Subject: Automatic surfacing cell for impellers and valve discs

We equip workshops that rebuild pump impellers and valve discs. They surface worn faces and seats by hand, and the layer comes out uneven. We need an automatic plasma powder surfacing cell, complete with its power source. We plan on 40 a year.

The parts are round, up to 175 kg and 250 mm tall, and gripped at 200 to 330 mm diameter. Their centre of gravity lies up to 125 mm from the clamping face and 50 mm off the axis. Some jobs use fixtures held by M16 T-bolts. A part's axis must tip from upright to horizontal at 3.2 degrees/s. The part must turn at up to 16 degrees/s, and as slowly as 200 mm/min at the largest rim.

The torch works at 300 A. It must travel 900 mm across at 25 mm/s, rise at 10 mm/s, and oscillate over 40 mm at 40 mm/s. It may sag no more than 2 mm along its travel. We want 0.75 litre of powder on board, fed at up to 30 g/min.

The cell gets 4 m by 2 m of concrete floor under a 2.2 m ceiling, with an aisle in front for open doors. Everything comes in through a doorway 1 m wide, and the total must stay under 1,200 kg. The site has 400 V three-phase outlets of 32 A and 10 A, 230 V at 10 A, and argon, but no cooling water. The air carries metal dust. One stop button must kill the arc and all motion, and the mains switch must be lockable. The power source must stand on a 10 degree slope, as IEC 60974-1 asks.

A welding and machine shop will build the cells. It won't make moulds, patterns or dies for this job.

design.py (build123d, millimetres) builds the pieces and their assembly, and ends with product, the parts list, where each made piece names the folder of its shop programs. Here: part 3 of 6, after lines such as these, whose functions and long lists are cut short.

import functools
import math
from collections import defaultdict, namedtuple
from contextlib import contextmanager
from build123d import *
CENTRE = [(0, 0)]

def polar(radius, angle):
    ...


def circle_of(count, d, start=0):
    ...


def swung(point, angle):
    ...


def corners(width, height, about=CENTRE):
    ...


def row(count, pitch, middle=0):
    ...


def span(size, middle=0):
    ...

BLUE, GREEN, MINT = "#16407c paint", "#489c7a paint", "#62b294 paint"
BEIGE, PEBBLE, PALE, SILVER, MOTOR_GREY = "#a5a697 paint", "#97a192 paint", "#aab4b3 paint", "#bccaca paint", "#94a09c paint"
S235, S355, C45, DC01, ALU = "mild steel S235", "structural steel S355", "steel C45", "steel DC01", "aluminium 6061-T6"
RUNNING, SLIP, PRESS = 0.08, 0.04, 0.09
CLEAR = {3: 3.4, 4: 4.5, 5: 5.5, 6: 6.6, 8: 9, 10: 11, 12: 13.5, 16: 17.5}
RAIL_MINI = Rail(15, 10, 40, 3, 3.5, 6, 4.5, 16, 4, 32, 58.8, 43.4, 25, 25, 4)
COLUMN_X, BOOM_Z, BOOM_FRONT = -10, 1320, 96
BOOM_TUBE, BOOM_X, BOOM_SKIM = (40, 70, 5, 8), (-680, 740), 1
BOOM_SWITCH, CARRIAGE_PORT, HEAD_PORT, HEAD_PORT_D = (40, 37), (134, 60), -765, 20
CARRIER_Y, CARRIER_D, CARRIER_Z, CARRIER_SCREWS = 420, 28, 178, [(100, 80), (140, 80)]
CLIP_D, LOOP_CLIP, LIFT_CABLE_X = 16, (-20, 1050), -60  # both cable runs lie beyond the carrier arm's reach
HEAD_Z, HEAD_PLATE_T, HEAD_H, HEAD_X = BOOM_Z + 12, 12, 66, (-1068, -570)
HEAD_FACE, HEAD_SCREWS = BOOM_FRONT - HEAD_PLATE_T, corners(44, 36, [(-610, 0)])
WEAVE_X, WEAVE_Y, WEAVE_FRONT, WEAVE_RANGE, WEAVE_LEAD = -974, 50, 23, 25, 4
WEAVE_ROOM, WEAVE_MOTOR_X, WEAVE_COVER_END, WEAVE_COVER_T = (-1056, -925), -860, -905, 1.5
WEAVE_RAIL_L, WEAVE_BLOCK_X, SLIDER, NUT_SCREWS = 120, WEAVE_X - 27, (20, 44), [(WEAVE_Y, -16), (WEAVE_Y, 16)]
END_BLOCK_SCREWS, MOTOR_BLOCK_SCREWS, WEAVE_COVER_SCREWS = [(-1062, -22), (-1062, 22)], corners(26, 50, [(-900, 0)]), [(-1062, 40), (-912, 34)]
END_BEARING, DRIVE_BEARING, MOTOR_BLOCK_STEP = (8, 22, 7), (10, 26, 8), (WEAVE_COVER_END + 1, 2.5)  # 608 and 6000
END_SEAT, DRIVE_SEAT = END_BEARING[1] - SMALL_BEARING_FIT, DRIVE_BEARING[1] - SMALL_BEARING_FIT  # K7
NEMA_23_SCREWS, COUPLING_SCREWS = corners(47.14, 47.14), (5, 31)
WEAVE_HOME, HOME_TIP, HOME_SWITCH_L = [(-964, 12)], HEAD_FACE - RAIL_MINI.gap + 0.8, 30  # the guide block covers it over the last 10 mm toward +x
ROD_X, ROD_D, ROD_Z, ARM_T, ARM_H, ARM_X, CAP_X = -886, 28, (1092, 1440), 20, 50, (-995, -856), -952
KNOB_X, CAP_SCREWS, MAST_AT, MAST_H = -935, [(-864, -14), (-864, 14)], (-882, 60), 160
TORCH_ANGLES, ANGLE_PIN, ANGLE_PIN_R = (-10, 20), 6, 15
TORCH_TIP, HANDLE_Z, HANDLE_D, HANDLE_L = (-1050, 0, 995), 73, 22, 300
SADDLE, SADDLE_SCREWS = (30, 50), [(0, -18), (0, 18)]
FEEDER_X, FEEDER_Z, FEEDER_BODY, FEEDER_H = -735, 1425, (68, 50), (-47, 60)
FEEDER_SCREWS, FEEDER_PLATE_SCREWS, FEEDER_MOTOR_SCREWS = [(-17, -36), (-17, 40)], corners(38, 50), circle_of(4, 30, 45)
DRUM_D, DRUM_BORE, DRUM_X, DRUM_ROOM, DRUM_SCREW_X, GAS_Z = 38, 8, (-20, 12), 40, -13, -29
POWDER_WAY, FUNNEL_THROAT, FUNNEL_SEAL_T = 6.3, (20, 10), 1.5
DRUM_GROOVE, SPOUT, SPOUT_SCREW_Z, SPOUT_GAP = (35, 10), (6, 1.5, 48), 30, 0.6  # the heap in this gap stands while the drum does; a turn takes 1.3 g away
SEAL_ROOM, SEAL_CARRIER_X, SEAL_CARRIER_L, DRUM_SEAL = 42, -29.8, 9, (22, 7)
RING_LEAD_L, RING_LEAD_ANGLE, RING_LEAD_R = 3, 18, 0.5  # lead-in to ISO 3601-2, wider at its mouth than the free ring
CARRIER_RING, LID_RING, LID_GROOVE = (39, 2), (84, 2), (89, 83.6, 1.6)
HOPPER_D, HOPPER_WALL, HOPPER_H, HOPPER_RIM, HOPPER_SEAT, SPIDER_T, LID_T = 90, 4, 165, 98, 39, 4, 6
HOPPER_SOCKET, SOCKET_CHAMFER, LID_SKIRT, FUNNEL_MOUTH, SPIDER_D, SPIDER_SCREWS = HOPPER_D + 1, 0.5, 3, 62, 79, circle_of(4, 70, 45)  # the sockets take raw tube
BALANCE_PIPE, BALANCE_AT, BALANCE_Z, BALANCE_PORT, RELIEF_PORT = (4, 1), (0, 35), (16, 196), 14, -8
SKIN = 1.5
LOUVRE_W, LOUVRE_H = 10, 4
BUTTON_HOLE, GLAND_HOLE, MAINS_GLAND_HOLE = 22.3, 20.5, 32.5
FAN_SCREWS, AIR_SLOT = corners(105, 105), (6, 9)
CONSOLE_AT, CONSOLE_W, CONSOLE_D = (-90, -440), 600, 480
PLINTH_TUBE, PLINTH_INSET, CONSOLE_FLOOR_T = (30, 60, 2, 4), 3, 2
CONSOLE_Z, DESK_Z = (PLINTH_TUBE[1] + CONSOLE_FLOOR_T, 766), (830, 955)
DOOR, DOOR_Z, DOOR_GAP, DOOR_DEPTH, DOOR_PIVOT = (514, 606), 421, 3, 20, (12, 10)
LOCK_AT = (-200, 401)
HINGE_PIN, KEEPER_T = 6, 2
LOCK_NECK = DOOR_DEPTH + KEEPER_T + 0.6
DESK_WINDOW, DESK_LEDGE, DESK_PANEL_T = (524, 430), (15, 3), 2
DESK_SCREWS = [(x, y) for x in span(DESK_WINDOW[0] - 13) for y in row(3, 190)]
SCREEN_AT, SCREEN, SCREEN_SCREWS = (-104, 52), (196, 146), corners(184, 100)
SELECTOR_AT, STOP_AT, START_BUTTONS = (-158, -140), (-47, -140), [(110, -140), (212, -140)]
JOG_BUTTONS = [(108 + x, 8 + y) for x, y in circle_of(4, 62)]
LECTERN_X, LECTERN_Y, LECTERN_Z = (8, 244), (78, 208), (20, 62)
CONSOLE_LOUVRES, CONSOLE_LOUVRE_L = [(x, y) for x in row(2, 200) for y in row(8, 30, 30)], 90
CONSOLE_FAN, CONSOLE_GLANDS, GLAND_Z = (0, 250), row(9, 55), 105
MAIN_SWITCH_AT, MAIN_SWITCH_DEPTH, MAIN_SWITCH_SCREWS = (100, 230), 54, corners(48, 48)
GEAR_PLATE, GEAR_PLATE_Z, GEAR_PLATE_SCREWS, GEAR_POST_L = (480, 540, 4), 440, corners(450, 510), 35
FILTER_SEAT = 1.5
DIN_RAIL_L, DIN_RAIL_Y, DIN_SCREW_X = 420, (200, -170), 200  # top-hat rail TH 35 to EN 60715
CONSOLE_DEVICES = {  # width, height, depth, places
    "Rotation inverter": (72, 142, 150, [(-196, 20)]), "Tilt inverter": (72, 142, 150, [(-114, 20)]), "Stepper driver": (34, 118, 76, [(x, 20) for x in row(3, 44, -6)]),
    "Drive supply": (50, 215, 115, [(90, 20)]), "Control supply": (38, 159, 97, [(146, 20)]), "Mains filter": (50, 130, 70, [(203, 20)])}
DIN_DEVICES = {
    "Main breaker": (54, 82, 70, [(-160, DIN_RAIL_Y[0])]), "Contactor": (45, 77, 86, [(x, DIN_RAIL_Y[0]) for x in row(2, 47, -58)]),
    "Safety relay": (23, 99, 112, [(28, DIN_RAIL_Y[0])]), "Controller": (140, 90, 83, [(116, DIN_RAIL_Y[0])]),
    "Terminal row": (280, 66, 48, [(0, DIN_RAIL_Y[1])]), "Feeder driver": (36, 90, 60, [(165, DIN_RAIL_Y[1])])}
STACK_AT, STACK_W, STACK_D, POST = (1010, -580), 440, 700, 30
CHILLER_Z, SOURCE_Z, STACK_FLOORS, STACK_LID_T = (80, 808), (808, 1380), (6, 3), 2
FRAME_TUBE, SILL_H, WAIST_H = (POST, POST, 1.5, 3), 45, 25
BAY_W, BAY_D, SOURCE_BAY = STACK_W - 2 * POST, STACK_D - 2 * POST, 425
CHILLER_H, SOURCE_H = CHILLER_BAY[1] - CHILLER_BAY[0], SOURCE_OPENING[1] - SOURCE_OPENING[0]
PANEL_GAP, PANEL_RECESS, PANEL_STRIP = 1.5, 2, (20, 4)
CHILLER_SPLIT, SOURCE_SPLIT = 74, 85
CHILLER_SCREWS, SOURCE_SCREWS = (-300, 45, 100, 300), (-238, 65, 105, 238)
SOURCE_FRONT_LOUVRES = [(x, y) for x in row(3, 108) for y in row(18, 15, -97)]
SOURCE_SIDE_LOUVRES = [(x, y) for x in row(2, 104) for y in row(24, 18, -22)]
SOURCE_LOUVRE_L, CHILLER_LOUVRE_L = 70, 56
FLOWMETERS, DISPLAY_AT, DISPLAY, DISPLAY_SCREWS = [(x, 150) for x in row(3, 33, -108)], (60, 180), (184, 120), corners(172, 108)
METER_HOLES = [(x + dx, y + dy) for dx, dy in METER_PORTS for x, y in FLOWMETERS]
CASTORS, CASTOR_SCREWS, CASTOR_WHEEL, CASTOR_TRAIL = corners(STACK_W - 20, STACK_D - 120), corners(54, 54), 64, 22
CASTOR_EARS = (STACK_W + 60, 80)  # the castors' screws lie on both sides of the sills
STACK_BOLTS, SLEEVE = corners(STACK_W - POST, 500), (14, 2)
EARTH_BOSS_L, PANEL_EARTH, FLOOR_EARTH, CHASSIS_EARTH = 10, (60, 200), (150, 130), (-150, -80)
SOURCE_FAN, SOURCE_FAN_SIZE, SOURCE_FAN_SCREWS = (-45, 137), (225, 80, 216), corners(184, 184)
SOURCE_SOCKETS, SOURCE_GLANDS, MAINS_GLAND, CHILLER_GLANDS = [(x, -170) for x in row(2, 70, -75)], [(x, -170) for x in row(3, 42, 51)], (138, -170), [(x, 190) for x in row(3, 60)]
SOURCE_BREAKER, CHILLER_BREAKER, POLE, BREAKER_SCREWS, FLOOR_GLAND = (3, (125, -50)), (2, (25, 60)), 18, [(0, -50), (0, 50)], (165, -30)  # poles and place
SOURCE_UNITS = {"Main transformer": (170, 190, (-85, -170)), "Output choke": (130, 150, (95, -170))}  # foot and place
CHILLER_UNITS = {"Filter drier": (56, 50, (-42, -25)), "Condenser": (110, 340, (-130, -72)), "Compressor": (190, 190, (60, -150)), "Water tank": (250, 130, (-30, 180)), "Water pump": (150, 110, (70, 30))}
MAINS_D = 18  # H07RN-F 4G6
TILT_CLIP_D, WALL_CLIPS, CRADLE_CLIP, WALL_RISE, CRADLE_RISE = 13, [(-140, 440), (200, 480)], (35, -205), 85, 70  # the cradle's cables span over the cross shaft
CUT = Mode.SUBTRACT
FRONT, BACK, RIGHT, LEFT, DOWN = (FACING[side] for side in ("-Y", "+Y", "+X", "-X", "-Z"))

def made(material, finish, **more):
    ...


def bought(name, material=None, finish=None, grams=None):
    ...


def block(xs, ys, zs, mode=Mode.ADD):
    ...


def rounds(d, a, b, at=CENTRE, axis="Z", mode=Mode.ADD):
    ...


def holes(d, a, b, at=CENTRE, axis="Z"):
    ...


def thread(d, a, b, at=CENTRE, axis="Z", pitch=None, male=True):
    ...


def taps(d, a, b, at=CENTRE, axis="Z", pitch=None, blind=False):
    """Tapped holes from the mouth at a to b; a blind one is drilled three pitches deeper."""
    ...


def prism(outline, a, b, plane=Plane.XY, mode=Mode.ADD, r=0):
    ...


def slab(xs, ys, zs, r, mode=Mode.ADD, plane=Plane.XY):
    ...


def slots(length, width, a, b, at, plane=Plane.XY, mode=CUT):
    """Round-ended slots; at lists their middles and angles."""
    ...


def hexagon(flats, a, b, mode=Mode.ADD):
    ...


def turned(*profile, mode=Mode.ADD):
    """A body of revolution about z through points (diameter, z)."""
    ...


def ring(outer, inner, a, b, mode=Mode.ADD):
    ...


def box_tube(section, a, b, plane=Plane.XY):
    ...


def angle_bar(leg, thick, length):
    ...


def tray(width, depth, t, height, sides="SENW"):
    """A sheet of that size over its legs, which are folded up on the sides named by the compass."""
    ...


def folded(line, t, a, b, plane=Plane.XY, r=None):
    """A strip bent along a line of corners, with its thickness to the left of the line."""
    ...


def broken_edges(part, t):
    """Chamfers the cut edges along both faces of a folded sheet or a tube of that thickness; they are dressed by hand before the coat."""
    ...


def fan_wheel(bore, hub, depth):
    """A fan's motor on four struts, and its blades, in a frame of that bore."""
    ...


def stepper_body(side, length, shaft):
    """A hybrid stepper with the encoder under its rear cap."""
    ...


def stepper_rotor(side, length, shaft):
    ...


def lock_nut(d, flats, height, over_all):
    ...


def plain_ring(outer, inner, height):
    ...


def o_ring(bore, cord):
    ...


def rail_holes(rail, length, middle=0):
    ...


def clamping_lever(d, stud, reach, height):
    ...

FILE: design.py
def saddle_screws(d):
    return [(0, y) for y in span(d + 18)]


def saddle_clip(d):
    with BuildPart() as clip:
        block(span(16), span(d + 32), (0, 1))
        for width, mode in ((d + 2.4, Mode.ADD), (d + 0.4, CUT)):
            rounds(width, *span(16), [(0, d / 2)], "X", mode)
            block(span(16), span(width), (0, d / 2), mode)
        block(span(16), span(d + 32), (-2, 0), CUT)
        holes(CLEAR[5], 0, 1, saddle_screws(d))
    return clip.part


@bought("conduit saddle 28, two holes", "steel", "zinc steel", 15)
def make_conduit_saddle():
    return saddle_clip(CARRIER_D)


@bought("cable saddle 16, two holes", "steel", "zinc steel", 9)
def make_cable_saddle():
    return saddle_clip(CLIP_D)


@bought("cable saddle 13, two holes", "steel", "zinc steel", 8)
def make_tilt_cable_saddle():
    return saddle_clip(TILT_CLIP_D)


# ---- Weave slide

WEAVE_RAIL_X = WEAVE_ROOM[0] + WEAVE_RAIL_L / 2 + 1
WEAVE_RAIL_SCREWS = [(x, 0) for x in rail_holes(RAIL_MINI, WEAVE_RAIL_L, WEAVE_RAIL_X)]
WEAVE_AXIS = [(WEAVE_Y, 0)]


def from_weave(points):
    return [(x - WEAVE_X, v) for x, v in points]


@made(ALU, "aluminium")
def make_head_plate():
    (left, right), half, (low, top) = HEAD_X, HEAD_H / 2, span(BOOM_TUBE[1] - 2, BOOM_Z - HEAD_Z)
    tab, tab_top = span(FEEDER_BODY[0] - 4, FEEDER_X), FEEDER_Z - HEAD_Z + 52
    with BuildPart() as plate:
        prism(from_weave([(left, -half), (tab[0], -half), (tab[1], low), (right, low), (right, top), (tab[1], top), (tab[1], tab_top), (tab[0], tab_top), (tab[0], half), (left, half)]),
              -HEAD_PLATE_T, 0, r=3)
        holes(CLEAR[6], -HEAD_PLATE_T, 0, from_weave((x, z + BOOM_Z - HEAD_Z) for x, z in HEAD_SCREWS))
        holes(CLEAR[5], -HEAD_PLATE_T, 0, from_weave(END_BLOCK_SCREWS + MOTOR_BLOCK_SCREWS))
        holes(HEAD_PORT_D, -HEAD_PLATE_T, 0, from_weave([(HEAD_PORT, 0)]))
        taps(3, 0, -HEAD_PLATE_T, from_weave(WEAVE_RAIL_SCREWS))
        taps(5, 0, -HEAD_PLATE_T, from_weave(WEAVE_HOME), pitch=0.5)
        taps(5, 0, -HEAD_PLATE_T, from_weave((FEEDER_X + x, FEEDER_Z - HEAD_Z + z) for x, z in FEEDER_SCREWS))
    return plate.part


def weave_end(left, right, screws_at, cover_at):
    block((left - WEAVE_X, right - WEAVE_X), (WEAVE_FRONT + 1, HEAD_FACE), span(HEAD_H))
    taps(5, HEAD_FACE, HEAD_FACE - 10, from_weave(screws_at), "Y", blind=True)
    for z in span(HEAD_H):
        taps(4, z, z - math.copysign(8, z), from_weave([cover_at]), blind=True)


@made(ALU, "aluminium")
def make_weave_end_block():
    face = WEAVE_ROOM[0] - WEAVE_X
    with BuildPart() as end:
        weave_end(HEAD_X[0], WEAVE_ROOM[0], END_BLOCK_SCREWS, WEAVE_COVER_SCREWS[0])
        holes(END_SEAT, face - END_BEARING[2], face, WEAVE_AXIS, "X")  # seat of a 608 bearing; its floor takes the thrust toward -x
        holes(16, HEAD_X[0] - WEAVE_X, face, WEAVE_AXIS, "X")
    return end.part


@made(ALU, "dark grey anodised aluminium")
def make_weave_motor_block():
    face, motor = WEAVE_ROOM[1] - WEAVE_X, WEAVE_MOTOR_X - WEAVE_X
    with BuildPart() as housing:
        weave_end(WEAVE_ROOM[1], WEAVE_MOTOR_X, MOTOR_BLOCK_SCREWS, WEAVE_COVER_SCREWS[1])
        block((MOTOR_BLOCK_STEP[0] - WEAVE_X, motor), (WEAVE_FRONT + 1 - MOTOR_BLOCK_STEP[1], WEAVE_FRONT + 1), span(HEAD_H))
        holes(DRIVE_SEAT, face, face + DRIVE_BEARING[2], WEAVE_AXIS, "X")  # seat of a 6000 bearing; its floor takes the thrust toward +x
        holes(22, face, motor, WEAVE_AXIS, "X")
        holes(38.2, motor - 3, motor, WEAVE_AXIS, "X")  # NEMA 23 pilot
        holes(8, 0, HEAD_H, [(motor - 36, WEAVE_Y)])  # a way in to the coupling's screw
        taps(4, motor, motor - 8, [(WEAVE_Y + y, z) for y, z in NEMA_23_SCREWS], "X", blind=True)
        taps(8, HEAD_H / 2, HEAD_H / 2 - 15, from_weave([MAST_AT]), blind=True)
    return housing.part


@made("aluminium 5052-H32", "aluminium")
def make_weave_cover():
    length, middle = WEAVE_COVER_END - HEAD_X[0], (WEAVE_COVER_END + HEAD_X[0]) / 2
    face = WEAVE_FRONT - WEAVE_COVER_T - 0.5
    with BuildPart() as cover:
        tray(length, HEAD_H + 2 * WEAVE_COVER_T, WEAVE_COVER_T, HEAD_FACE - face - 0.5, "SN")
        slab(span(SLIDER[0] + 2 * WEAVE_RANGE + 6, middle - WEAVE_X), span(SLIDER[1] + 3), (0, WEAVE_COVER_T), 1.5, CUT)
        holes(5, -HEAD_H, HEAD_H, [(middle - x, y - face) for x, y in WEAVE_COVER_SCREWS], "Y")
    return cover.part


SLIDER_SEAT, SLIDER_BASE_T = HEAD_FACE - RAIL_MINI.top, 5
SLIDER_SCREWS = corners(RAIL_MINI.along, RAIL_MINI.across, [(WEAVE_BLOCK_X, 0)])


@made(ALU, "aluminium")
def make_weave_slider():
    with BuildPart() as slider:
        block(span(SLIDER[0]), (ARM_T, SLIDER_SEAT), span(SLIDER[1]))
        block((WEAVE_ROOM[0] + WEAVE_RANGE - WEAVE_X, 0), (SLIDER_SEAT - SLIDER_BASE_T, SLIDER_SEAT), span(SLIDER[1]))
        holes(24.2, *span(SLIDER[0]), WEAVE_AXIS, "X")
        holes(CLEAR[3], SLIDER_SEAT - SLIDER_BASE_T, SLIDER_SEAT, from_weave(SLIDER_SCREWS), "Y")
        taps(4, SLIDER[0] / 2, -2, NUT_SCREWS, "X", blind=True)
        taps(8, ARM_T, WEAVE_Y - 11, axis="Y")  # through into the nut's bore
        holes(ANGLE_PIN, ARM_T, ARM_T + 21, [(0, ANGLE_PIN_R)], "Y")
    return slider.part


WEAVE_SCREW = "ball screw and nut 12 x 4, thread 131 long, 8.8 kN"


@bought(WEAVE_SCREW, "bearing steel", "bright steel", 135)
def make_weave_screw():
    left, right = (x - WEAVE_X for x in WEAVE_ROOM)
    with BuildPart() as screw:
        turned((0, left - 9), (8, left - 9), (8, left), (12, left), (12, right), (10, right), (10, right + 22), (8, right + 22), (8, right + 38), (0, right + 38))
        thread(12, left, right, pitch=WEAVE_LEAD)
    return screw.part


@bought(WEAVE_SCREW, "bearing steel", "grey steel", 140)
def make_weave_nut():
    face = SLIDER[0] / 2
    with BuildPart() as nut:
        rounds(40, face, face + 10)
        block(span(30), span(40), (face, face + 10), Mode.INTERSECT)
        rounds(24, face - 30, face)
        taps(12, face - 30, face + 10, pitch=WEAVE_LEAD)
        holes(CLEAR[4], face, face + 10, [swung((0, z), turn) for y, z in NUT_SCREWS for turn in (-45, 0, 45)])
    return nut.part


def bearing_ring(bore, outer, width, inner):
    race = bore + 0.32 * (outer - bore)
    with BuildPart() as part:
        if inner:
            ring(race, bore, 0, width)
        else:
            ring(outer, race + SLIP, 0, width)
    return part.part


@bought("BEARING 608")
def make_bearing_608_outer_ring():
    return bearing_ring(*END_BEARING, False)


@bought("BEARING 608")
def make_bearing_608_inner_ring():
    return bearing_ring(*END_BEARING, True)


@bought("BEARING 6000")
def make_bearing_6000_outer_ring():
    return bearing_ring(*DRIVE_BEARING, False)


@bought("BEARING 6000")
def make_bearing_6000_inner_ring():
    return bearing_ring(*DRIVE_BEARING, True)


@bought("set-screw beam coupling 8 to 8, 20 x 36, 2 N m", "aluminium", "aluminium", 24)
def make_weave_coupling():
    with BuildPart() as coupling:
        turned((8, 0), (20, 0), (20, 12), (17, 12), (17, 24), (20, 24), (20, 36), (8, 36))
        taps(4, 10, 3, [(0, z) for z in COUPLING_SCREWS], "Y")
    return coupling.part


WEAVE_MOTOR = "NEMA 23 closed-loop stepper motor, 56 x 56, 48 V 1.2 N m, encoder"


@bought(WEAVE_MOTOR, "laminated steel", "black paint", 560)
def make_weave_motor():
    with BuildPart() as motor:
        stepper_body(56, 56, 8)
        ring(38.1, 10, 0, 1.6)
        holes(5, -6, 0, NEMA_23_SCREWS)
        for x, y in NEMA_23_SCREWS:
            slab(span(16, 1.15 * x), span(16, 1.15 * y), (-56, -6), 4, CUT)
    return motor.part


@bought(WEAVE_MOTOR, "steel", "steel", 180)
def make_weave_rotor():
    return stepper_rotor(56, 56, 8)


@bought("inductive home switch M5 x 0.5, flush, range 1.5, 24 V PNP", "stainless steel 304", "stainless steel", 4)
def make_home_switch():
    with BuildPart() as switch:
        rounds(5, 0, HOME_SWITCH_L)
        thread(5, 0, HOME_SWITCH_L, pitch=0.5)
    return switch.part


@bought("sensor lock nut M5 x 0.5", "brass", "nickel", 1)
def make_home_switch_nut():
    return ring_nut(5, 0.5, 8)


@made("stainless steel 304", "stainless steel")
def make_hose_mast():
    """A solid post that spare lengths of hose are tied to."""
    with BuildPart() as mast:
        turned((0, -14), (6.2, -14), (8, -13.1), (8, -2.5), (6.2, -2.5), (6.2, 0), (12, 0), (12, MAST_H - 1), (10, MAST_H), (0, MAST_H))
        thread(8, -2.5, -14)
    return mast.part


# ---- Torch holder

@made(ALU, "dark grey anodised aluminium")
def make_clamp_arm():
    swing = TORCH_ANGLES[1] - TORCH_ANGLES[0]
    with BuildPart() as arm:
        block([x - WEAVE_X for x in ARM_X], (1, ARM_T), span(ARM_H))
        holes(ROD_D, *span(ARM_H), [(ROD_X - WEAVE_X, 0)])
        holes(8.1, 0, ARM_T, axis="Y")
        holes(round(ANGLE_PIN + 4 * ANGLE_PIN_R * math.sin(math.radians(swing / 4)), 1), ARM_T - 6, ARM_T, [polar(ANGLE_PIN_R, 90 - sum(TORCH_ANGLES) / 2)], "Y")  # room for the stop pin
        taps(6, 1, ARM_T, [(KNOB_X - WEAVE_X, 0)], "Y")
        taps(5, 1, ARM_T, from_weave(CAP_SCREWS), "Y")
    return arm.part


@made(ALU, "dark grey anodised aluminium")
def make_clamp_cap():
    with BuildPart() as cap:
        block((CAP_X - WEAVE_X, ARM_X[1] - WEAVE_X), (-ARM_T, -1), span(ARM_H))
        holes(ROD_D, *span(ARM_H), [(ROD_X - WEAVE_X, 0)])
        holes(CLEAR[6], -ARM_T, 0, [(KNOB_X - WEAVE_X, 0)], "Y")
        holes(CLEAR[5], -ARM_T, 0, from_weave(CAP_SCREWS), "Y")
    return cap.part


@bought("heavy slotted spring pin ISO 8752 6 x 24", "spring steel", "blackened steel", 3)
def make_angle_stop_pin():
    with BuildPart() as pin:
        ring(ANGLE_PIN, ANGLE_PIN - 2.4, 0, 24)  # as fitted; it is 6.5 across when free
        block(span(0.6), (0, ANGLE_PIN), (0, 24), CUT)
    return pin.part


@bought("adjustable clamping lever M8 x 30, 75 long, with extended collar", "zinc", "dark grey paint", 125)
def make_angle_lever():
    return clamping_lever(8, 30, 75, 58)  # it swings over the rod knob


@bought("star knob 32 with stud M6 x 35", "PA6-GF30", "black plastic", 22)
def make_rod_knob():
    with BuildPart() as knob:
        turned((0, -35), (6, -35), (6, 0), (14, 0), (14, 9), (32, 12), (32, 19), (26, 22), (0, 22))
        holes(8, 9, 22, circle_of(7, 35))
        thread(6, 0, -35)
    return knob.part


@made(ALU, "aluminium")
def make_drop_rod():
    with BuildPart() as rod:
        rounds(ROD_D, 0, ROD_Z[1] - ROD_Z[0])
        taps(6, 0, 13, blind=True)
        taps(8, ROD_Z[1] - ROD_Z[0], ROD_Z[1] - ROD_Z[0] - 14, blind=True)
    return rod.part


SADDLE_H = ROD_Z[0] - TORCH_TIP[2] - HANDLE_Z


@made(ALU, "aluminium")
def make_torch_saddle():
    with BuildPart() as saddle:
        block(*map(span, SADDLE), (1, SADDLE_H))
        holes(HANDLE_D, *span(SADDLE[0]), axis="X")
        holes(CLEAR[6], 0, SADDLE_H)
        holes(11, 0, SADDLE_H - 6)
        taps(5, 1, 13, SADDLE_SCREWS, blind=True)
    return saddle.part


@made(ALU, "black anodised aluminium")
def make_torch_cap():
    with BuildPart() as cap:
        block(*map(span, SADDLE), (-20, -1))
        holes(HANDLE_D, *span(SADDLE[0]), axis="X")
        holes(CLEAR[5], -20, 0, SADDLE_SCREWS)
    return cap.part


# ---- Torch; z = 0 at the nozzle's face

TORCH = "plasma powder surfacing torch 300 A, water-cooled, 90 degree head"


@bought(TORCH, "silicone", "black rubber", 330)
def make_torch_body():
    with BuildPart() as body:
        turned((0, 22), (30, 22), (34, 26), (34, HANDLE_Z + 10), (28, HANDLE_Z + 14), (0, HANDLE_Z + 14))
        rounds(HANDLE_D, 0, HANDLE_L, [(0, HANDLE_Z)], "X")
        for x, high in ((6, 54), (30, 38), (60, 27), (100, 20)):
            with BuildSketch(Plane.YZ.offset(x)):
                with Locations((0, HANDLE_Z + 10 - high / 2)):
                    Ellipse(10, high / 2 + 0.2)
        loft()
        holes(24, 22, HANDLE_Z + 8)
        holes(12, 22, HANDLE_Z + 14)
        holes(15, 0, HANDLE_L - 10, [(0, HANDLE_Z)], "X")
    return body.part


@bought(TORCH, "copper", "copper", 70)
def make_torch_anode():
    with BuildPart() as anode:
        turned((12, 16), (24, 16), (24, 28), (18, 28), (18, 40), (24, 40), (24, 46), (12, 46))  # the groove is the water jacket
    return anode.part

@bought(TORCH, "copper", "copper", 30)
def make_torch_nozzle():
    with BuildPart() as nozzle:
        turned((4, 0), (14, 0), (20, 8), (20, 16), (12, 16), (12, 26), (8, 26), (8, 8), (4, 4))
        holes(1.5, 0, 16, circle_of(2, 11))
    return nozzle.part


@bought(TORCH, "ceramic", "#c9c3c0 plastic", 20)
def make_torch_shield():
    with BuildPart() as cup:
        turned((22, 0), (27, 0), (30, 5), (30, 22), (24, 22), (24, 5))
    return cup.part


@bought(TORCH, "ceramic", "white plastic", 14)
def make_torch_insulator():
    with BuildPart() as sleeve:
        turned((6, 30), (12, 30), (12, 46), (24, 46), (24, 54), (6, 54))
    return sleeve.part


@bought(TORCH, "copper", "copper", 85)
def make_torch_collet_body():
    with BuildPart() as holder:
        turned((4, 54), (24, 54), (24, 62), (16, 62), (16, 74), (24, 74), (24, HANDLE_Z + 8), (4, HANDLE_Z + 8))
    return holder.part


@bought(TORCH, "tungsten", "grey steel", 36)
def make_torch_electrode():
    with BuildPart() as electrode:
        turned((0, 5), (0.6, 5), (4, 12), (4, 155), (0, 155))
    return electrode.part


@bought(TORCH, "bakelite", "#4a4f4a plastic", 8)
def make_torch_back_cap():
    with BuildPart() as cap:
        turned((4.4, HANDLE_Z + 8), (12, HANDLE_Z + 8), (12, HANDLE_Z + 14), (15, HANDLE_Z + 14), (15, 98), (12, 101), (7, 170), (0, 172), (0, 160), (4.4, 160))
    return cap.part


# ---- Powder feeder

@made(ALU, "aluminium")
def make_feeder_body():
    (left, right), (low, top) = span(FEEDER_BODY[0]), FEEDER_H
    ports = [(0, z) for z in (GAS_Z, RELIEF_PORT, BALANCE_PORT)]
    flare = RING_LEAD_L * math.tan(math.radians(RING_LEAD_ANGLE))
    with BuildPart() as body:
        block((left, right), span(FEEDER_BODY[1]), FEEDER_H)
        holes(DRUM_ROOM, left, DRUM_X[1] + 1, axis="X")
        holes(SEAL_ROOM, left, SEAL_CARRIER_X + SEAL_CARRIER_L, axis="X")
        with Locations(Pos(left, 0, 0) * RIGHT):
            Cone(SEAL_ROOM / 2 + flare, SEAL_ROOM / 2, RING_LEAD_L, align=(Align.CENTER, Align.CENTER, Align.MIN), mode=CUT)
        fillet(body.faces().filter_by(GeomType.CONE).edges().filter_by(GeomType.CIRCLE), RING_LEAD_R)
        holes(POWDER_WAY, low, top)
        taps(5, -FEEDER_BODY[1] / 2, -1.5, [(0, SPOUT_SCREW_Z)], "Y")
        holes(4, 0, right, ports, "X")
        taps(16, top, top - 14, pitch=1.5, blind=True)
        taps(10, low, low + 8, pitch=1, blind=True)
        taps(10, right, right - 8, ports, "X", pitch=1, blind=True)
        taps(4, left, left + 8, FEEDER_PLATE_SCREWS, "X", blind=True)
        holes(CLEAR[5], *span(FEEDER_BODY[1]), FEEDER_SCREWS, "Y")
    return body.part


@made(ALU, "aluminium")
def make_feeder_plate():
    with BuildPart() as plate:
        slab(span(FEEDER_BODY[1]), span(64), (0, 4), 3)
        holes(18, 0, 4)
        holes(CLEAR[4], 0, 4, FEEDER_PLATE_SCREWS + FEEDER_MOTOR_SCREWS)
    return plate.part


@made("brass C360", "brass")
def make_metering_drum():
    (left, right), groove, half = DRUM_X, DRUM_GROOVE[0], DRUM_GROOVE[1] / 2
    with BuildPart() as drum:
        turned((DRUM_BORE, left), (DRUM_D, left), (DRUM_D, -half), (groove, -half), (groove, half), (DRUM_D, half), (DRUM_D, right), (DRUM_BORE, right))
        taps(5, -DRUM_D / 2, -3, [(0, DRUM_SCREW_X)], "X")
    return drum.part


@made("stainless steel 304", "stainless steel")
def make_powder_spout():
    outer, wall, length = SPOUT
    with BuildPart() as spout:
        ring(outer, outer - 2 * wall, 0, length)
    return spout.part


@made(ALU, "aluminium")
def make_seal_carrier():
    outer, groove, (seat, width), top = SEAL_ROOM - RUNNING, CARRIER_RING[0], DRUM_SEAL, SEAL_CARRIER_L
    near, far = span(2.8, top / 2)
    with BuildPart() as carrier:
        turned((12, 0), (outer, 0), (outer, near), (groove, near), (groove, far), (outer, far), (outer, top - 0.5), (outer - 1, top), (seat + 1, top), (seat, top - 0.5),
               (seat, top - width), (12, top - width))
    return carrier.part


@bought("rotary shaft seal 8 x 22 x 7, type A, nbr", "rubber NBR", "black rubber", 3)
def make_drum_seal():
    outer, width = DRUM_SEAL
    with BuildPart() as seal:
        turned((outer + 0.2, 0), (outer + 0.2, width), (18, width), (18, 2), (12, 2), (11, 6), (DRUM_BORE - 0.4, 6), (DRUM_BORE - 0.4, 5), (10, 0))
    return seal.part


@bought("ORING 39x2")
def make_carrier_ring():
    return o_ring(*CARRIER_RING)


@bought("ORING 84x2")
def make_lid_ring():
    return o_ring(*LID_RING)


@bought("bonded seal M16, 16.7 x 24 x 1.5, nitrile, 400 bar", "steel", "zinc steel", 3)
def make_funnel_seal():
    return plain_ring(24, 16.7, FUNNEL_SEAL_T)


@bought("bonded seal M5, 5.7 x 10 x 1, nitrile, 400 bar", "steel", "zinc steel", 0.4)
def make_lid_seal():
    return plain_ring(10, 5.7, 1)


FEEDER_MOTOR = "planetary gear motor 24 V 8 W, 30 rpm, 1.5 N m, with encoder"


@bought(FEEDER_MOTOR, "steel", "#262b3c paint", 520)
def make_feeder_motor():
    with BuildPart() as motor:
        turned((0, 3), (17.9, 3), (17.9, 0), (48, 0), (48, -46), (40, -52), (36, -80), (28, -84), (26, -100), (0, -100))
        holes(DRUM_BORE + RUNNING, -20, 3)
        holes(20, -20, -12)
        taps(4, 0, -8, FEEDER_MOTOR_SCREWS)
    return motor.part


@bought(FEEDER_MOTOR, "steel", "steel", 35)
def make_feeder_motor_shaft():
    with BuildPart() as shaft:
        rounds(DRUM_BORE, -19, 32)
        rounds(19, -19.9, -12.1)
        block((-4, -3), span(8), (18, 32), CUT)
    return shaft.part


@made(ALU, "aluminium")
def make_hopper_funnel():
    floor, (outer, inner, deep) = HOPPER_SEAT + SPIDER_T, LID_GROOVE
    with BuildPart() as funnel:
        turned((POWDER_WAY, -12), (14, -12), (16, -11), (16, -3), (13.6, -3), (13.6, 0), (30, 0), (30, 8), (HOPPER_RIM, 36),
               (HOPPER_RIM, 50 - SOCKET_CHAMFER), (HOPPER_RIM - 2 * SOCKET_CHAMFER, 50), (HOPPER_SOCKET + 2 * SOCKET_CHAMFER, 50),
               (HOPPER_SOCKET, 50 - SOCKET_CHAMFER), (HOPPER_SOCKET, floor), (SPIDER_D + 1, floor), (SPIDER_D + 1, HOPPER_SEAT), (FUNNEL_MOUTH, HOPPER_SEAT), FUNNEL_THROAT, (POWDER_WAY, 5.9))
        thread(16, -3, -12, pitch=1.5)
        ring(outer, inner, floor - deep, floor, CUT)
        taps(4, HOPPER_SEAT, HOPPER_SEAT - 7.5, SPIDER_SCREWS, blind=True)
        holes(BALANCE_PIPE[0] + 0.1, BALANCE_Z[0], HOPPER_SEAT, [BALANCE_AT])
    return funnel.part


@made("stainless steel 304", "stainless steel")
def make_hopper_spider():
    with BuildPart() as spider:
        rounds(SPIDER_D, 0, SPIDER_T)
        holes(20, 0, SPIDER_T, circle_of(4, 38))
        holes(CLEAR[4], 0, SPIDER_T, [*SPIDER_SCREWS, BALANCE_AT])
        taps(5, SPIDER_T, 0)
    return spider.part


@made("acrylic", "clear")
def make_hopper_tube():
    with BuildPart() as tube:
        ring(HOPPER_D, HOPPER_D - 2 * HOPPER_WALL, 0, HOPPER_H)
    return tube.part


@made(ALU, "aluminium")
def make_hopper_lid():
    """Seals on the tube's end, and lifts off freely once its nut is off."""
    outer, inner, deep = LID_GROOVE
    with BuildPart() as lid:
        turned((CLEAR[5], 0), (HOPPER_SOCKET, 0), (HOPPER_SOCKET, SOCKET_CHAMFER - LID_SKIRT), (HOPPER_SOCKET + 2 * SOCKET_CHAMFER, -LID_SKIRT), (HOPPER_RIM - 2 * SOCKET_CHAMFER, -LID_SKIRT),
               (HOPPER_RIM, SOCKET_CHAMFER - LID_SKIRT), (HOPPER_RIM, LID_T - 1), (HOPPER_RIM - 2, LID_T), (CLEAR[5], LID_T))
        ring(outer, inner, 0, deep, CUT)
    return lid.part


@made("stainless steel 304", "stainless steel")
def make_balance_pipe():
    """Stands behind the tie rod, and brings the drum room's pressure to the top of the powder."""
    outer, wall = BALANCE_PIPE
    return plain_ring(outer, outer - 2 * wall, BALANCE_Z[1] - BALANCE_Z[0])


@bought("porous push-on filter cap 8 x 12 for tube 4, 20 micron", "HDPE", "white plastic", 0.4)
def make_balance_filter():
    with BuildPart() as cap:
        rounds(8, -6, 6)
        holes(BALANCE_PIPE[0] - 0.1, -6, 4)
    return cap.part


@bought("relief valve M10 x 1, opens at 0.5 bar, with sintered outlet filter", "brass", "nickel", 22)
def make_relief_valve():
    with BuildPart() as valve:
        rounds(10, -6, 0)
        hexagon(13, 0, 6)
        rounds(12, 6, 20)
        holes(4, -6, 4)
        thread(10, 0, -6, pitch=1)
    return valve.part


@bought("ROD M5x186")
def make_hopper_tie_rod():
    with BuildPart() as rod:
        rounds(5, -186, 0)
    return rod.part


@bought("ISO7040 M5")
def make_tie_rod_nut():
    return lock_nut(5, 8, 4.7, 6.2)


@bought("knurled nut M5, blind, 20 x 16", "steel", "zinc steel", 16)
def make_hopper_nut():
    with BuildPart() as nut:
        turned((0, 0), (11, 0), (11, 11), (20, 11), (20, 16), (0, 16))
        taps(5, 0, 13)
    return nut.part


@bought("push-in fitting M10 x 1 for tube 6", "brass", "nickel", 12)
def make_hose_fitting():
    with BuildPart() as fitting:
        rounds(10, -6, 0)
        hexagon(13, 0, 6)
        rounds(11, 6, 15)
        holes(4, -6, 15)
        thread(10, 0, -6, pitch=1)
    return fitting.part


# ---- Cabinet features and fittings

def louvres(length, at):
    """Hoods pressed out of a sheet on z = 0, open toward -y."""
    low, high = span(LOUVRE_W)
    base = [Vector(x, y, 0) for x, y in ((-length / 2, low), (length / 2, low), (length / 2, high), (-length / 2, high))]
    left, right = (Vector(x, low, LOUVRE_H) for x in span(length - 2 * LOUVRE_H))
    sides = [base[::-1], [base[0], base[1], right, left], [base[1], base[2], right], [base[2], base[3], left, right], [base[3], base[0], left]]
    hood = Solid(Shell([Face(Wire.make_polygon(side)) for side in sides]))
    for z, mode in ((SKIN, Mode.ADD), (0, CUT)):
        with Locations([(x, y, z) for x, y in at]):
            add(hood, mode=mode)


def fan_opening(at):
    with Locations(at):
        holes(CLEAR[4], 0, SKIN, FAN_SCREWS)
        holes(10, 0, SKIN, [p for k in (1, 2, 3) for p in circle_of(6 * k + 3, 28 * k + 16)])


def air_slots(d, a, b, at=(0, 0)):
    """Two columns of finger-safe slots that fill a circle."""
    width, pitch = AIR_SLOT
    for y in row(int(0.92 * d / pitch), pitch):
        reach = math.floor(math.sqrt(d * d / 4 - y * y))
        slots(reach - 2, width, a, b, [(x, at[1] + y, 0) for x in span(reach + 2, at[0])])


def ring_nut(d, pitch, flats):
    with BuildPart() as nut:
        hexagon(flats, 0, 5)
        taps(d, 0, 5, pitch=pitch)
    return nut.part


@bought("panel nut M22 x 1", "zinc", "nickel", 6)
def make_button_nut():
    return ring_nut(22, 1, 27)


@bought("gland lock nut M20 x 1.5", "brass", "nickel", 6)
def make_gland_nut():
    return ring_nut(20, 1.5, 24)


def gland(d, bore):
    with BuildPart() as body:
        turned((0, -9), (d, -9), (d, 10), (d + 3, 10), (d + 3, 22), (d - 3, 26), (0, 26))
        hexagon(d + 4, 0, 5)
        holes(bore, -9, 26)  # its rubber insert grips one thick cable or several thin ones
        thread(d, 0, -9, pitch=1.5)
    return body.part


@bought("cable gland M20 x 1.5 for cable 8 to 13", "PA6", "black plastic", 12)
def make_cable_gland():
    return gland(20, 13)


@bought("cable gland M32 x 1.5 for cable 15 to 21", "PA6", "black plastic", 26)
def make_mains_gland():
    return gland(32, MAINS_D + 0.5)


@bought("gland lock nut M32 x 1.5", "brass", "nickel", 13)
def make_mains_gland_nut():
    return ring_nut(32, 1.5, 36)


@bought("axial fan 120 x 25, 24 V 4 W", "PBT-GF30", "black plastic", 160)
def make_cabinet_fan():
    with BuildPart() as fan:
        slab(span(120), span(120), (0, 25), 6)
        holes(114, 0, 25)
        fan_wheel(114, 44, 25)
        holes(CLEAR[4], 0, 25, FAN_SCREWS)
    return fan.part


def filter_cassette(side, screws_at):
    # The mat behind its slats is left undrawn
    with BuildPart() as cassette:
        slab(span(side), span(side), (0, 3), 6)
        rounds(side - 2, 3, 12)
        holes(side - 8, 0, 10)
        air_slots(side - 8, 10, 12)
        holes(CLEAR[4], 0, 3, screws_at)
        holes(8, FILTER_SEAT, 3, screws_at)
    return cassette.part


@bought("dust filter cassette 120, with G3 mat", "ABS", "black plastic", 50)
def make_dust_filter():
    return filter_cassette(124, FAN_SCREWS)


@bought("dust filter cassette 225, with G3 mat", "ABS", "black plastic", 150)
def make_source_filter():
    return filter_cassette(SOURCE_FAN_SIZE[0], SOURCE_FAN_SCREWS)


@bought("axial fan 225 x 80, 400 V 70 W, 900 m3/h, 200 Pa", "aluminium", "black paint", 2000)
def make_source_fan():
    """Its frame spans from the rear panel to the chassis, so that all its air, about 350 m3/h without the filter's mat, passes the two heat sinks."""
    side, depth, bore = SOURCE_FAN_SIZE
    with BuildPart() as fan:
        slab(span(side), span(side), (0, 6), 12)
        rounds(side - 2, 6, depth)
        holes(bore, 0, depth)
        fan_wheel(bore, 80, depth - 15)
        holes(CLEAR[4], 0, 6, SOURCE_FAN_SCREWS)
    return fan.part


@bought("ISO10511 M4")
def make_fan_nut():
    return lock_nut(4, 7, 3.2, 5)


def device_screws(height, places):
    return [(x, y + dy) for x, y in places for dy in span(height + 16)]


def terminal_strip(width, height, depth):
    block(span(12, -width / 5), span(0.7 * height), (depth, depth + 10))
    holes(3.5, depth + 4, depth + 10, [(-width / 5, y) for y in row(int(0.7 * height // 8), 7.5)])


def device(width, height, depth, places):
    """A cased unit for a mounting plate: a lug above and below, cooling slots, and a plug-in terminal strip on its front."""
    with BuildPart() as unit:
        block(span(width), span(height), (0, depth))
        block(span(width), span(height + 28), (0, 2))
        terminal_strip(width, height, depth)
        with Locations([(width / 2, 0, z) for z in row(5, depth / 8, depth / 2)]):
            Box(width / 4, height, depth / 16, mode=CUT)
        holes(CLEAR[4], 0, 2, device_screws(height, CENTRE))
    return unit.part


def din_case(width, height, depth):
    """A stepped case that clips over a top-hat rail, with a row of terminals above and below."""
    block(span(width), span(height), (3, 0.65 * depth))
    block(span(width), span(45), (3, depth))
    block(span(width), span(35.1), (6.45, 7.5), CUT)
    block(span(width), span(34), (3, 7.5), CUT)
    holes(5, 0.65 * depth - 6, 0.65 * depth, [(x, y) for x in row(max(int(width // 14), 2), 11) for y in span(height - 14)])


def din_device(name):
    with BuildPart() as unit:
        din_case(*DIN_DEVICES[name][:3])
    return unit.part


# ---- Console

WALL_H, WALL_MID = CONSOLE_Z[1] - CONSOLE_Z[0], sum(CONSOLE_Z) / 2
DESK_SLOPE = math.degrees(math.atan2(DESK_Z[1] - DESK_Z[0], CONSOLE_D))
DESK_OUTLINE = [(CONSOLE_D / 2, CONSOLE_Z[1]), (CONSOLE_D / 2, DESK_Z[1]), (-CONSOLE_D / 2, DESK_Z[0]), (-CONSOLE_D / 2, CONSOLE_Z[1])]


@made(S235, "#717d6e paint")
def make_plinth_rail():
    with BuildPart() as rail:
        box_tube(PLINTH_TUBE, *span(CONSOLE_W - 2 * PLINTH_INSET))
        broken_edges(rail, PLINTH_TUBE[2])
    return rail.part


@made(S235, "#717d6e paint")
def make_plinth_side():
    with BuildPart() as rail:
        box_tube(PLINTH_TUBE, *span(CONSOLE_D - 2 * PLINTH_INSET - 2 * PLINTH_TUBE[0]))
    return rail.part


@made(DC01, PEBBLE)
def make_console_floor():
    with BuildPart() as floor:
        slab(span(CONSOLE_W), span(CONSOLE_D), (0, CONSOLE_FLOOR_T), 2)
    return floor.part


@made(DC01, PEBBLE)
def make_console_front():
    with BuildPart() as wall:
        tray(CONSOLE_W - 2 * SKIN, WALL_H, SKIN, 20, "ENW")
        slab(span(DOOR[0] + 2 * DOOR_GAP), span(DOOR[1] + 2 * DOOR_GAP, DOOR_Z - WALL_MID), (0, SKIN), 1, CUT)
    return wall.part


@made(DC01, PEBBLE)
def make_console_back():
    with BuildPart() as wall:
        tray(CONSOLE_W - 2 * SKIN, WALL_H, SKIN, 20, "ENW")
        fan_opening(CONSOLE_FAN)
        holes(GLAND_HOLE, 0, SKIN, [(x, GLAND_Z - WALL_MID) for x in CONSOLE_GLANDS])
    return wall.part


@made(DC01, PEBBLE)
def make_console_left_side():
    with BuildPart() as wall:
        block(span(CONSOLE_D), span(WALL_H), (0, SKIN))
    return wall.part


@made(DC01, PEBBLE)
def make_console_right_side():
    with BuildPart() as wall:
        block(span(CONSOLE_D), span(WALL_H), (0, SKIN))
        louvres(CONSOLE_LOUVRE_L, CONSOLE_LOUVRES)
        with Locations(MAIN_SWITCH_AT):
            holes(10, 0, SKIN)
            holes(CLEAR[4], 0, SKIN, MAIN_SWITCH_SCREWS)
    return wall.part


@made(DC01, PEBBLE)
def make_desk_top():
    slope = Plane(Pos(0, 0, sum(DESK_Z) / 2) * Rot(DESK_SLOPE, 0, 0))
    with BuildPart() as desk:
        folded([(CONSOLE_D / 2 - 20, CONSOLE_Z[1]), *DESK_OUTLINE, (20 - CONSOLE_D / 2, CONSOLE_Z[1])], SKIN, *span(CONSOLE_W - 2 * SKIN), Plane.YZ)
        slab(*map(span, DESK_WINDOW), span(4 * SKIN), 1, CUT, slope)
        broken_edges(desk, SKIN)
    return desk.part


@made(DC01, PEBBLE)
def make_desk_cheek():
    with BuildPart() as cheek:
        prism([(y, z - CONSOLE_Z[1]) for y, z in DESK_OUTLINE], *span(SKIN), r=2)
    return cheek.part


@made(S235, PEBBLE)
def make_desk_long_ledge():
    with BuildPart() as ledge:
        angle_bar(*DESK_LEDGE, DESK_WINDOW[0] - 2 * (DESK_LEDGE[0] - DESK_LEDGE[1]))
    return ledge.part


@made(S235, PEBBLE)
def make_desk_side_ledge():
    with BuildPart() as ledge:
        angle_bar(*DESK_LEDGE, DESK_WINDOW[1] + 2 * DESK_LEDGE[1])
        taps(3, 0, DESK_LEDGE[1], [(y, DESK_WINDOW[0] / 2 + DESK_LEDGE[1] + x) for x, y in DESK_SCREWS[:3]])
    return ledge.part


@made(DC01, "#d9dfdf paint")
def make_desk_panel():
    with BuildPart() as panel:
        slab(span(DESK_WINDOW[0] - 2), span(DESK_WINDOW[1] - 2), (-DESK_PANEL_T, 0), 2)
        holes(4.2, -DESK_PANEL_T, 0, DESK_SCREWS)
        holes(BUTTON_HOLE, -DESK_PANEL_T, 0, [SELECTOR_AT, STOP_AT, *START_BUTTONS, *JOG_BUTTONS])  # IEC 60947-5-1 size 22
        slab(span(SCREEN[0] - 26, SCREEN_AT[0]), span(SCREEN[1] - 14, SCREEN_AT[1]), (-DESK_PANEL_T, 0), 1, CUT)
        with Locations(SCREEN_AT):
            holes(CLEAR[4], -DESK_PANEL_T, 0, SCREEN_SCREWS)
    return panel.part


@made(DC01, "#b4b2a0 paint")
def make_document_rest():
    with BuildPart() as rest:
        folded([(LECTERN_Y[1], 0), (LECTERN_Y[1], LECTERN_Z[1]), (LECTERN_Y[0], LECTERN_Z[0]), (LECTERN_Y[0], 0)], SKIN, *LECTERN_X, Plane.YZ)
        broken_edges(rest, SKIN)
    return rest.part


@made(DC01, "#b9aaa6 paint")
def make_document_hood():
    with BuildPart() as hood:
        folded([(0, 0), (0, 16), (-48, 16)], SKIN, *LECTERN_X, Plane.YZ)
        broken_edges(hood, SKIN)
    return hood.part


TOUCH_SCREEN = "operator touch screen 7 inch, 24 V 7 W"


@bought(TOUCH_SCREEN, "ABS", "#5a6068 plastic", 520)
def make_screen_case():
    with BuildPart() as case:
        slab(*map(span, SCREEN), (0, 10), 4)
        block(span(SCREEN[0] - 28), span(SCREEN[1] - 16), (-32, 0))
        block(span(SCREEN[0] - 8), span(SCREEN[1] - 8), (9, 10), CUT)
        taps(4, 0, 7.5, SCREEN_SCREWS)  # in brass inserts
    return case.part


@bought(TOUCH_SCREEN, "glass", "#dde3ea plastic", 70)
def make_screen_glass():
    with BuildPart() as glass:
        block(span(SCREEN[0] - 11), span(SCREEN[1] - 11), (9, 10.5))
    return glass.part


def operator(*head):
    """A size 22 panel operator: threaded neck and contact body under that head."""
    turned((0, -42), (19, -42), (19, -14), (22, -14), (22, 0), (29, 0), *head)
    thread(22, 0, -14, pitch=1)


@bought("mushroom emergency stop button 22 mm, head 40, two NC contacts, 24 V 6 A", "PA6", "#b0303c plastic", 60)
def make_emergency_stop_button():
    with BuildPart() as button:
        operator((29, 14), (22, 16), (22, 30), (40, 32), (40, 41), (30, 46), (0, 47))
    return button.part


@bought("selector switch 22 mm, two positions, 24 V 6 A", "PA6", "#6f7478 plastic", 45)
def make_mode_selector():
    with BuildPart() as switch:
        operator((29, 10), (24, 14), (0, 14))
        slab(span(8), span(26), (14, 34), 3)
    return switch.part


@bought("lit push button 22 mm, white, 24 V 6 A", "PA6", "#c5ccd2 plastic", 35)
def make_start_button():
    with BuildPart() as button:
        operator((29, 10), (22, 12), (22, 19), (18, 22), (0, 23))
    return button.part


@bought("flush push button 22 mm, green, 24 V 6 A", "PA6", "#1d5a48 plastic", 35)
def make_jog_button():
    with BuildPart() as button:
        operator((29, 9), (25, 11), (23, 9), (22, 13), (0, 13))
    return button.part


@made(DC01, PEBBLE)
def make_console_door():
    with BuildPart() as door:
        tray(*DOOR, SKIN, DOOR_DEPTH)
        holes(HINGE_PIN + 0.3, *span(DOOR[1]), [(DOOR_PIVOT[0] - DOOR[0] / 2, DOOR_PIVOT[1])], "Y")
        holes(BUTTON_HOLE, 0, SKIN, [(-LOCK_AT[0], LOCK_AT[1] - DOOR_Z)])
    return door.part


@made(S235, PEBBLE)
def make_hinge_lug():
    with BuildPart() as lug:
        block(span(25), (SKIN - DOOR_PIVOT[1], 16 + SKIN - DOOR_PIVOT[1]), span(16))
        holes(HINGE_PIN, *span(16))
    return lug.part


@bought("half-length grooved pin ISO 8745 6 x 24", "steel", "zinc steel", 5)
def make_hinge_pin():
    with BuildPart() as pin:
        rounds(HINGE_PIN, 0, 24)
    return pin.part


@made(DC01, PEBBLE)
def make_door_keeper():
    with BuildPart() as keeper:
        folded([(-4, SKIN), (-4, DOOR_DEPTH), (18, DOOR_DEPTH)], KEEPER_T, *span(120))
    return keeper.part


DOOR_LOCK = "flush quarter-turn cabinet lock, plate 28 x 96, with tongue 54"


@bought(DOOR_LOCK, "zinc", "#a3b0a8 paint", 90)
def make_lock_body():
    with BuildPart() as body:
        slab(span(28), (-42, 54), (0, 4), 8)
        rounds(22, -LOCK_NECK, 0)
        holes(14 + RUNNING, -LOCK_NECK, 4)
        thread(22, 0, -LOCK_NECK, pitch=1)
    return body.part


@bought(DOOR_LOCK, "brass", "#4d3f35 paint", 35)
def make_lock_barrel():
    with BuildPart() as barrel:
        turned((0, -LOCK_NECK - 0.1), (14, -LOCK_NECK - 0.1), (14, 4), (18, 4), (18, 7), (0, 7))
        block(span(8), span(8), (-LOCK_NECK - 3, -DOOR_DEPTH))
        block(span(2), span(9), (1, 7), CUT)
        taps(5, -LOCK_NECK - 3, -DOOR_DEPTH + 7)
    return barrel.part


@bought("lock tongue 54 x 3, square 8", "steel", "zinc steel", 25)
def make_lock_tongue():
    with BuildPart() as tongue:
        slab((-54, 10), span(20), (-LOCK_NECK - 3.1, -LOCK_NECK - 0.1), 5)
        block(span(8), span(8), (-LOCK_NECK - 4, 0), CUT)
    return tongue.part


@made(S235, PEBBLE)
def make_gear_plate_post():
    with BuildPart() as post:
        rounds(14, 0, GEAR_POST_L)
        taps(6, GEAR_POST_L, GEAR_POST_L - 12, blind=True)
    return post.part


CONSOLE_DEVICE_SCREWS = [p for width, height, depth, places in CONSOLE_DEVICES.values() for p in device_screws(height, places)]
DIN_SCREWS, EARTH_AT = [(x, y) for x in span(2 * DIN_SCREW_X) for y in DIN_RAIL_Y], (-224, -218)


@made(S235, "zinc steel")
def make_gear_plate():
    width, height, thick = GEAR_PLATE
    with BuildPart() as plate:
        slab(span(width), span(height), (-thick, 0), 4)
        holes(8, -thick, 0, GEAR_PLATE_SCREWS)
        taps(4, 0, -thick, CONSOLE_DEVICE_SCREWS + DIN_SCREWS + [EARTH_AT])
    return plate.part


@bought("earth ring terminal M4, 2.5 mm2", "copper", "tin", 2)
def make_earth_terminal():
    with BuildPart() as tag:
        slab(span(9), (-4.5, 12), (0, 1), 3)
        rounds(5, 9, 19, [(0, 2.5)], "Y")
        holes(4.3, 0, 1)
    return tag.part


@bought("earth ring terminal M6, 6 mm2", "copper", "tin", 4)
def make_mains_earth_terminal():
    with BuildPart() as terminal:
        slab(span(12), (-6, 12), (0, 1), 4)
        rounds(7, 9, 22, [(0, 3.5)], "Y")
        holes(6.4, 0, 1)
    return terminal.part


@bought("top-hat rail TH 35 x 7.5, 420 long", "steel", "zinc steel", 140)
def make_top_hat_rail():
    half = [(13.5, 0), (13.5, 6.5), (17.5, 6.5), (17.5, 7.5), (12.5, 7.5), (12.5, 1)]
    with BuildPart() as rail:
        prism(half + [(-y, z) for y, z in half[::-1]], *span(DIN_RAIL_L), Plane.YZ)
        holes(5, 0, 1, [(x, 0) for x in span(2 * DIN_SCREW_X)])
    return rail.part


@bought("three-pole circuit breaker and isolator 400 V C10", "PA6", "white plastic", 350)
def make_main_breaker():
    return din_device("Main breaker")


@bought("contactor 400 V 9 A, with mirror contact, coil 24 V with diode", "PA6", "dark grey plastic", 350)
def make_contactor():
    return din_device("Contactor")


@bought("two-channel safety relay 24 V 2 W", "PA6", "yellow plastic", 180)
def make_safety_relay():
    return din_device("Safety relay")


@bought("PLC 24 V 12 W, 24 inputs, 16 outputs, four pulse axes", "ABS", "light grey plastic", 550)
def make_controller():
    return din_device("Controller")


@bought("rail terminal row, 40 ways, 500 V 24 A", "PA6", "grey plastic", 400)
def make_terminal_row():
    return din_device("Terminal row")


@bought("DC motor speed driver 24 V 2 A", "ABS", "green plastic", 110)
def make_feeder_driver():
    return din_device("Feeder driver")


INVERTER = "vector frequency inverter 400 V 0.75 kW 2.3 A, with encoder input, torque limit, brake output and safe torque off"


@bought(INVERTER, "ABS", "dark grey plastic", 1200)
def make_rotation_inverter():
    return device(*CONSOLE_DEVICES["Rotation inverter"])


@bought(INVERTER, "ABS", "dark grey plastic", 1200)
def make_tilt_inverter():
    return device(*CONSOLE_DEVICES["Tilt inverter"])


@bought("three-pole rotary isolator 400 V 20 A, for panel mounting", "PA6", "dark grey plastic", 160)
def make_main_switch():
    with BuildPart() as switch:
        slab(span(60), span(60), (-10, 0), 4)
        block(span(46), span(54), (-MAIN_SWITCH_DEPTH, -10))
        rounds(6, 0, 20)
        taps(4, 0, -10, MAIN_SWITCH_SCREWS)  # in brass inserts
    return switch.part


@bought("padlockable rotary handle, plate 66 x 66", "PA6", "#b0303c plastic", 45)
def make_main_switch_handle():
    # Grip and plate are drawn in one
    with BuildPart() as handle:
        slab(span(66), span(66), (0, 3), 5)
        rounds(54, 3, 14)
        slab(span(14), span(52), (14, 34), 4)
        holes(6.2, 0, 20)
        holes(8, *span(14), [(y, 24) for y in span(32)], "X")  # for padlocks
        holes(CLEAR[4], 0, 3, MAIN_SWITCH_SCREWS)
    return handle.part


@bought("closed-loop stepper driver 48 V 8 A", "aluminium", "black paint", 320)
def make_stepper_driver():
    return device(*CONSOLE_DEVICES["Stepper driver"])


@bought("switching supply 230 V to 48 V 10 A, fused", "aluminium", "aluminium", 1100)
def make_drive_supply():
    return device(*CONSOLE_DEVICES["Drive supply"])


@bought("switching supply 230 V to 24 V 6 A, fused", "aluminium", "aluminium", 550)
def make_control_supply():
    return device(*CONSOLE_DEVICES["Control supply"])


@bought("three-phase mains filter 400 V 10 A", "steel", "tin", 650)
def make_mains_filter():
    return device(*CONSOLE_DEVICES["Mains filter"])


# ---- Frames and panels of the stack

def frame_tube(height, length, bolted=False):
    with BuildPart() as tube:
        box_tube((POST, height, *FRAME_TUBE[2:]), *span(length))
        if bolted:
            holes(SLEEVE[0], *span(height), [(0, y) for x, y in STACK_BOLTS[:2]], "Y")
    return tube.part


CHILLER_POST, SOURCE_POST = (CHILLER_Z[0] + STACK_FLOORS[0], CHILLER_Z[1]), (SOURCE_Z[0] + STACK_FLOORS[1], SOURCE_Z[1] - STACK_LID_T)


@made(S235, PALE)
def make_chiller_post():
    return frame_tube(POST, CHILLER_POST[1] - CHILLER_POST[0])


@made(S235, PALE)
def make_source_post():
    return frame_tube(POST, SOURCE_POST[1] - SOURCE_POST[0])


@made(S235, PALE)
def make_source_mullion():
    return frame_tube(POST, SOURCE_H)


@made(S235, PALE)
def make_long_sill():
    return frame_tube(SILL_H, BAY_D)


@made(S235, PALE)
def make_short_sill():
    return frame_tube(SILL_H, BAY_W)


@made(S235, PALE)
def make_long_waist_rail():
    return frame_tube(WAIST_H, BAY_D, bolted=True)


@made(S235, PALE)
def make_crush_sleeve():
    with BuildPart() as sleeve:
        ring(SLEEVE[0], SLEEVE[0] - 2 * SLEEVE[1], *span(WAIST_H))
    return sleeve.part


@made(S235, PALE)
def make_short_waist_rail():
    return frame_tube(WAIST_H, BAY_W)


@made(S235, PALE)
def make_long_top_rail():
    return frame_tube(POST, BAY_D)


@made(S235, PALE)
def make_short_top_rail():
    return frame_tube(POST, BAY_W)


def foot_screws(units):
    return [p for width, depth, at in units.values() for p in corners(width - 20, depth - 20, [at])]


CASTOR_HOLES = [(x + dx, y + dy) for x, y in CASTORS for dx, dy in CASTOR_SCREWS]


@made(S235, PALE)
def make_chiller_floor():
    with BuildPart() as floor:
        slab(span(STACK_W), span(STACK_D), (0, STACK_FLOORS[0]), 3)
        for y in span(STACK_D - 120):
            slab(span(CASTOR_EARS[0]), span(CASTOR_EARS[1], y), (0, STACK_FLOORS[0]), 3)
        taps(6, STACK_FLOORS[0], 0, CASTOR_HOLES + foot_screws(CHILLER_UNITS))
        taps(4, STACK_FLOORS[0], 0, [FLOOR_EARTH])
    return floor.part


@made(S235, PALE)
def make_source_floor():
    with BuildPart() as floor:
        slab(span(STACK_W), span(STACK_D), (0, STACK_FLOORS[1]), 3)
        holes(10, 0, STACK_FLOORS[1], STACK_BOLTS)
        holes(GLAND_HOLE, 0, STACK_FLOORS[1], [FLOOR_GLAND])
        holes(CLEAR[6], 0, STACK_FLOORS[1], foot_screws(SOURCE_UNITS))
    return floor.part


@made(DC01, PALE)
def make_source_lid():
    with BuildPart() as lid:
        slab(span(STACK_W), span(STACK_D), (0, STACK_LID_T), 3)
    return lid.part


def panel_strip(height, screws_at):
    with BuildPart() as strip:
        block(span(PANEL_STRIP[0]), span(height - 8), (-PANEL_STRIP[1], 0))
        taps(4, 0, -PANEL_STRIP[1], [(0, y) for y in screws_at])
    return strip.part


@made(S235, PALE)
def make_chiller_strip():
    return panel_strip(CHILLER_H, CHILLER_SCREWS)


@made(S235, PALE)
def make_source_strip():
    return panel_strip(SOURCE_H, SOURCE_SCREWS)


def panel_screws(width, heights):
    return [(x, y) for x in span(width - PANEL_STRIP[0]) for y in heights]


def panel_blank(width, low, top, heights):
    block(span(width - 2 * PANEL_GAP), (low + PANEL_GAP, top - PANEL_GAP), (0, SKIN))
    holes(5.5, 0, SKIN, panel_screws(width, heights))


@made(DC01, MINT)
def make_source_front_panel():
    with BuildPart() as panel:
        panel_blank(BAY_W, -SOURCE_H / 2, SOURCE_SPLIT + 1, SOURCE_SCREWS[:2])
        louvres(SOURCE_LOUVRE_L, SOURCE_FRONT_LOUVRES)
    return panel.part


@made(DC01, MINT)
def make_source_side_panel():
    with BuildPart() as panel:
        panel_blank(SOURCE_BAY, *span(SOURCE_H), SOURCE_SCREWS[::3])
        louvres(SOURCE_LOUVRE_L, SOURCE_SIDE_LOUVRES)
    return panel.part


def instrument_opening(at, size, screws_at):
    slab(span(size[0] - 24, at[0]), span(size[1] - 24, at[1]), (0, SKIN), 1, CUT)
    with Locations(at):
        holes(CLEAR[3], 0, SKIN, screws_at)


def breaker_opening(poles, at):
    slab(span(poles * POLE + 1, at[0]), span(46, at[1]), (0, SKIN), 0.5, CUT)
    with Locations(at):
        holes(CLEAR[4], 0, SKIN, BREAKER_SCREWS)


@made(DC01, "#9fadb6 paint")
def make_source_control_panel():
    with BuildPart() as panel:
        panel_blank(BAY_W, SOURCE_SPLIT - 1, SOURCE_H / 2, SOURCE_SCREWS[2:])
        holes(12.5, 0, SKIN, METER_HOLES)
        instrument_opening(DISPLAY_AT, DISPLAY, DISPLAY_SCREWS)
    return panel.part


@made(DC01, MINT)
def make_source_rear_panel():
    with BuildPart() as panel:
        panel_blank(BAY_W, *span(SOURCE_H), SOURCE_SCREWS[::3])
        air_slots(SOURCE_FAN_SIZE[2], 0, SKIN, SOURCE_FAN)
        with Locations(SOURCE_FAN):
            holes(CLEAR[4], 0, SKIN, SOURCE_FAN_SCREWS)
        holes(MAINS_GLAND_HOLE, 0, SKIN, [MAINS_GLAND])
        holes(BUTTON_HOLE, 0, SKIN, SOURCE_SOCKETS)
        holes(GLAND_HOLE, 0, SKIN, SOURCE_GLANDS)
        breaker_opening(*SOURCE_BREAKER)
    return panel.part
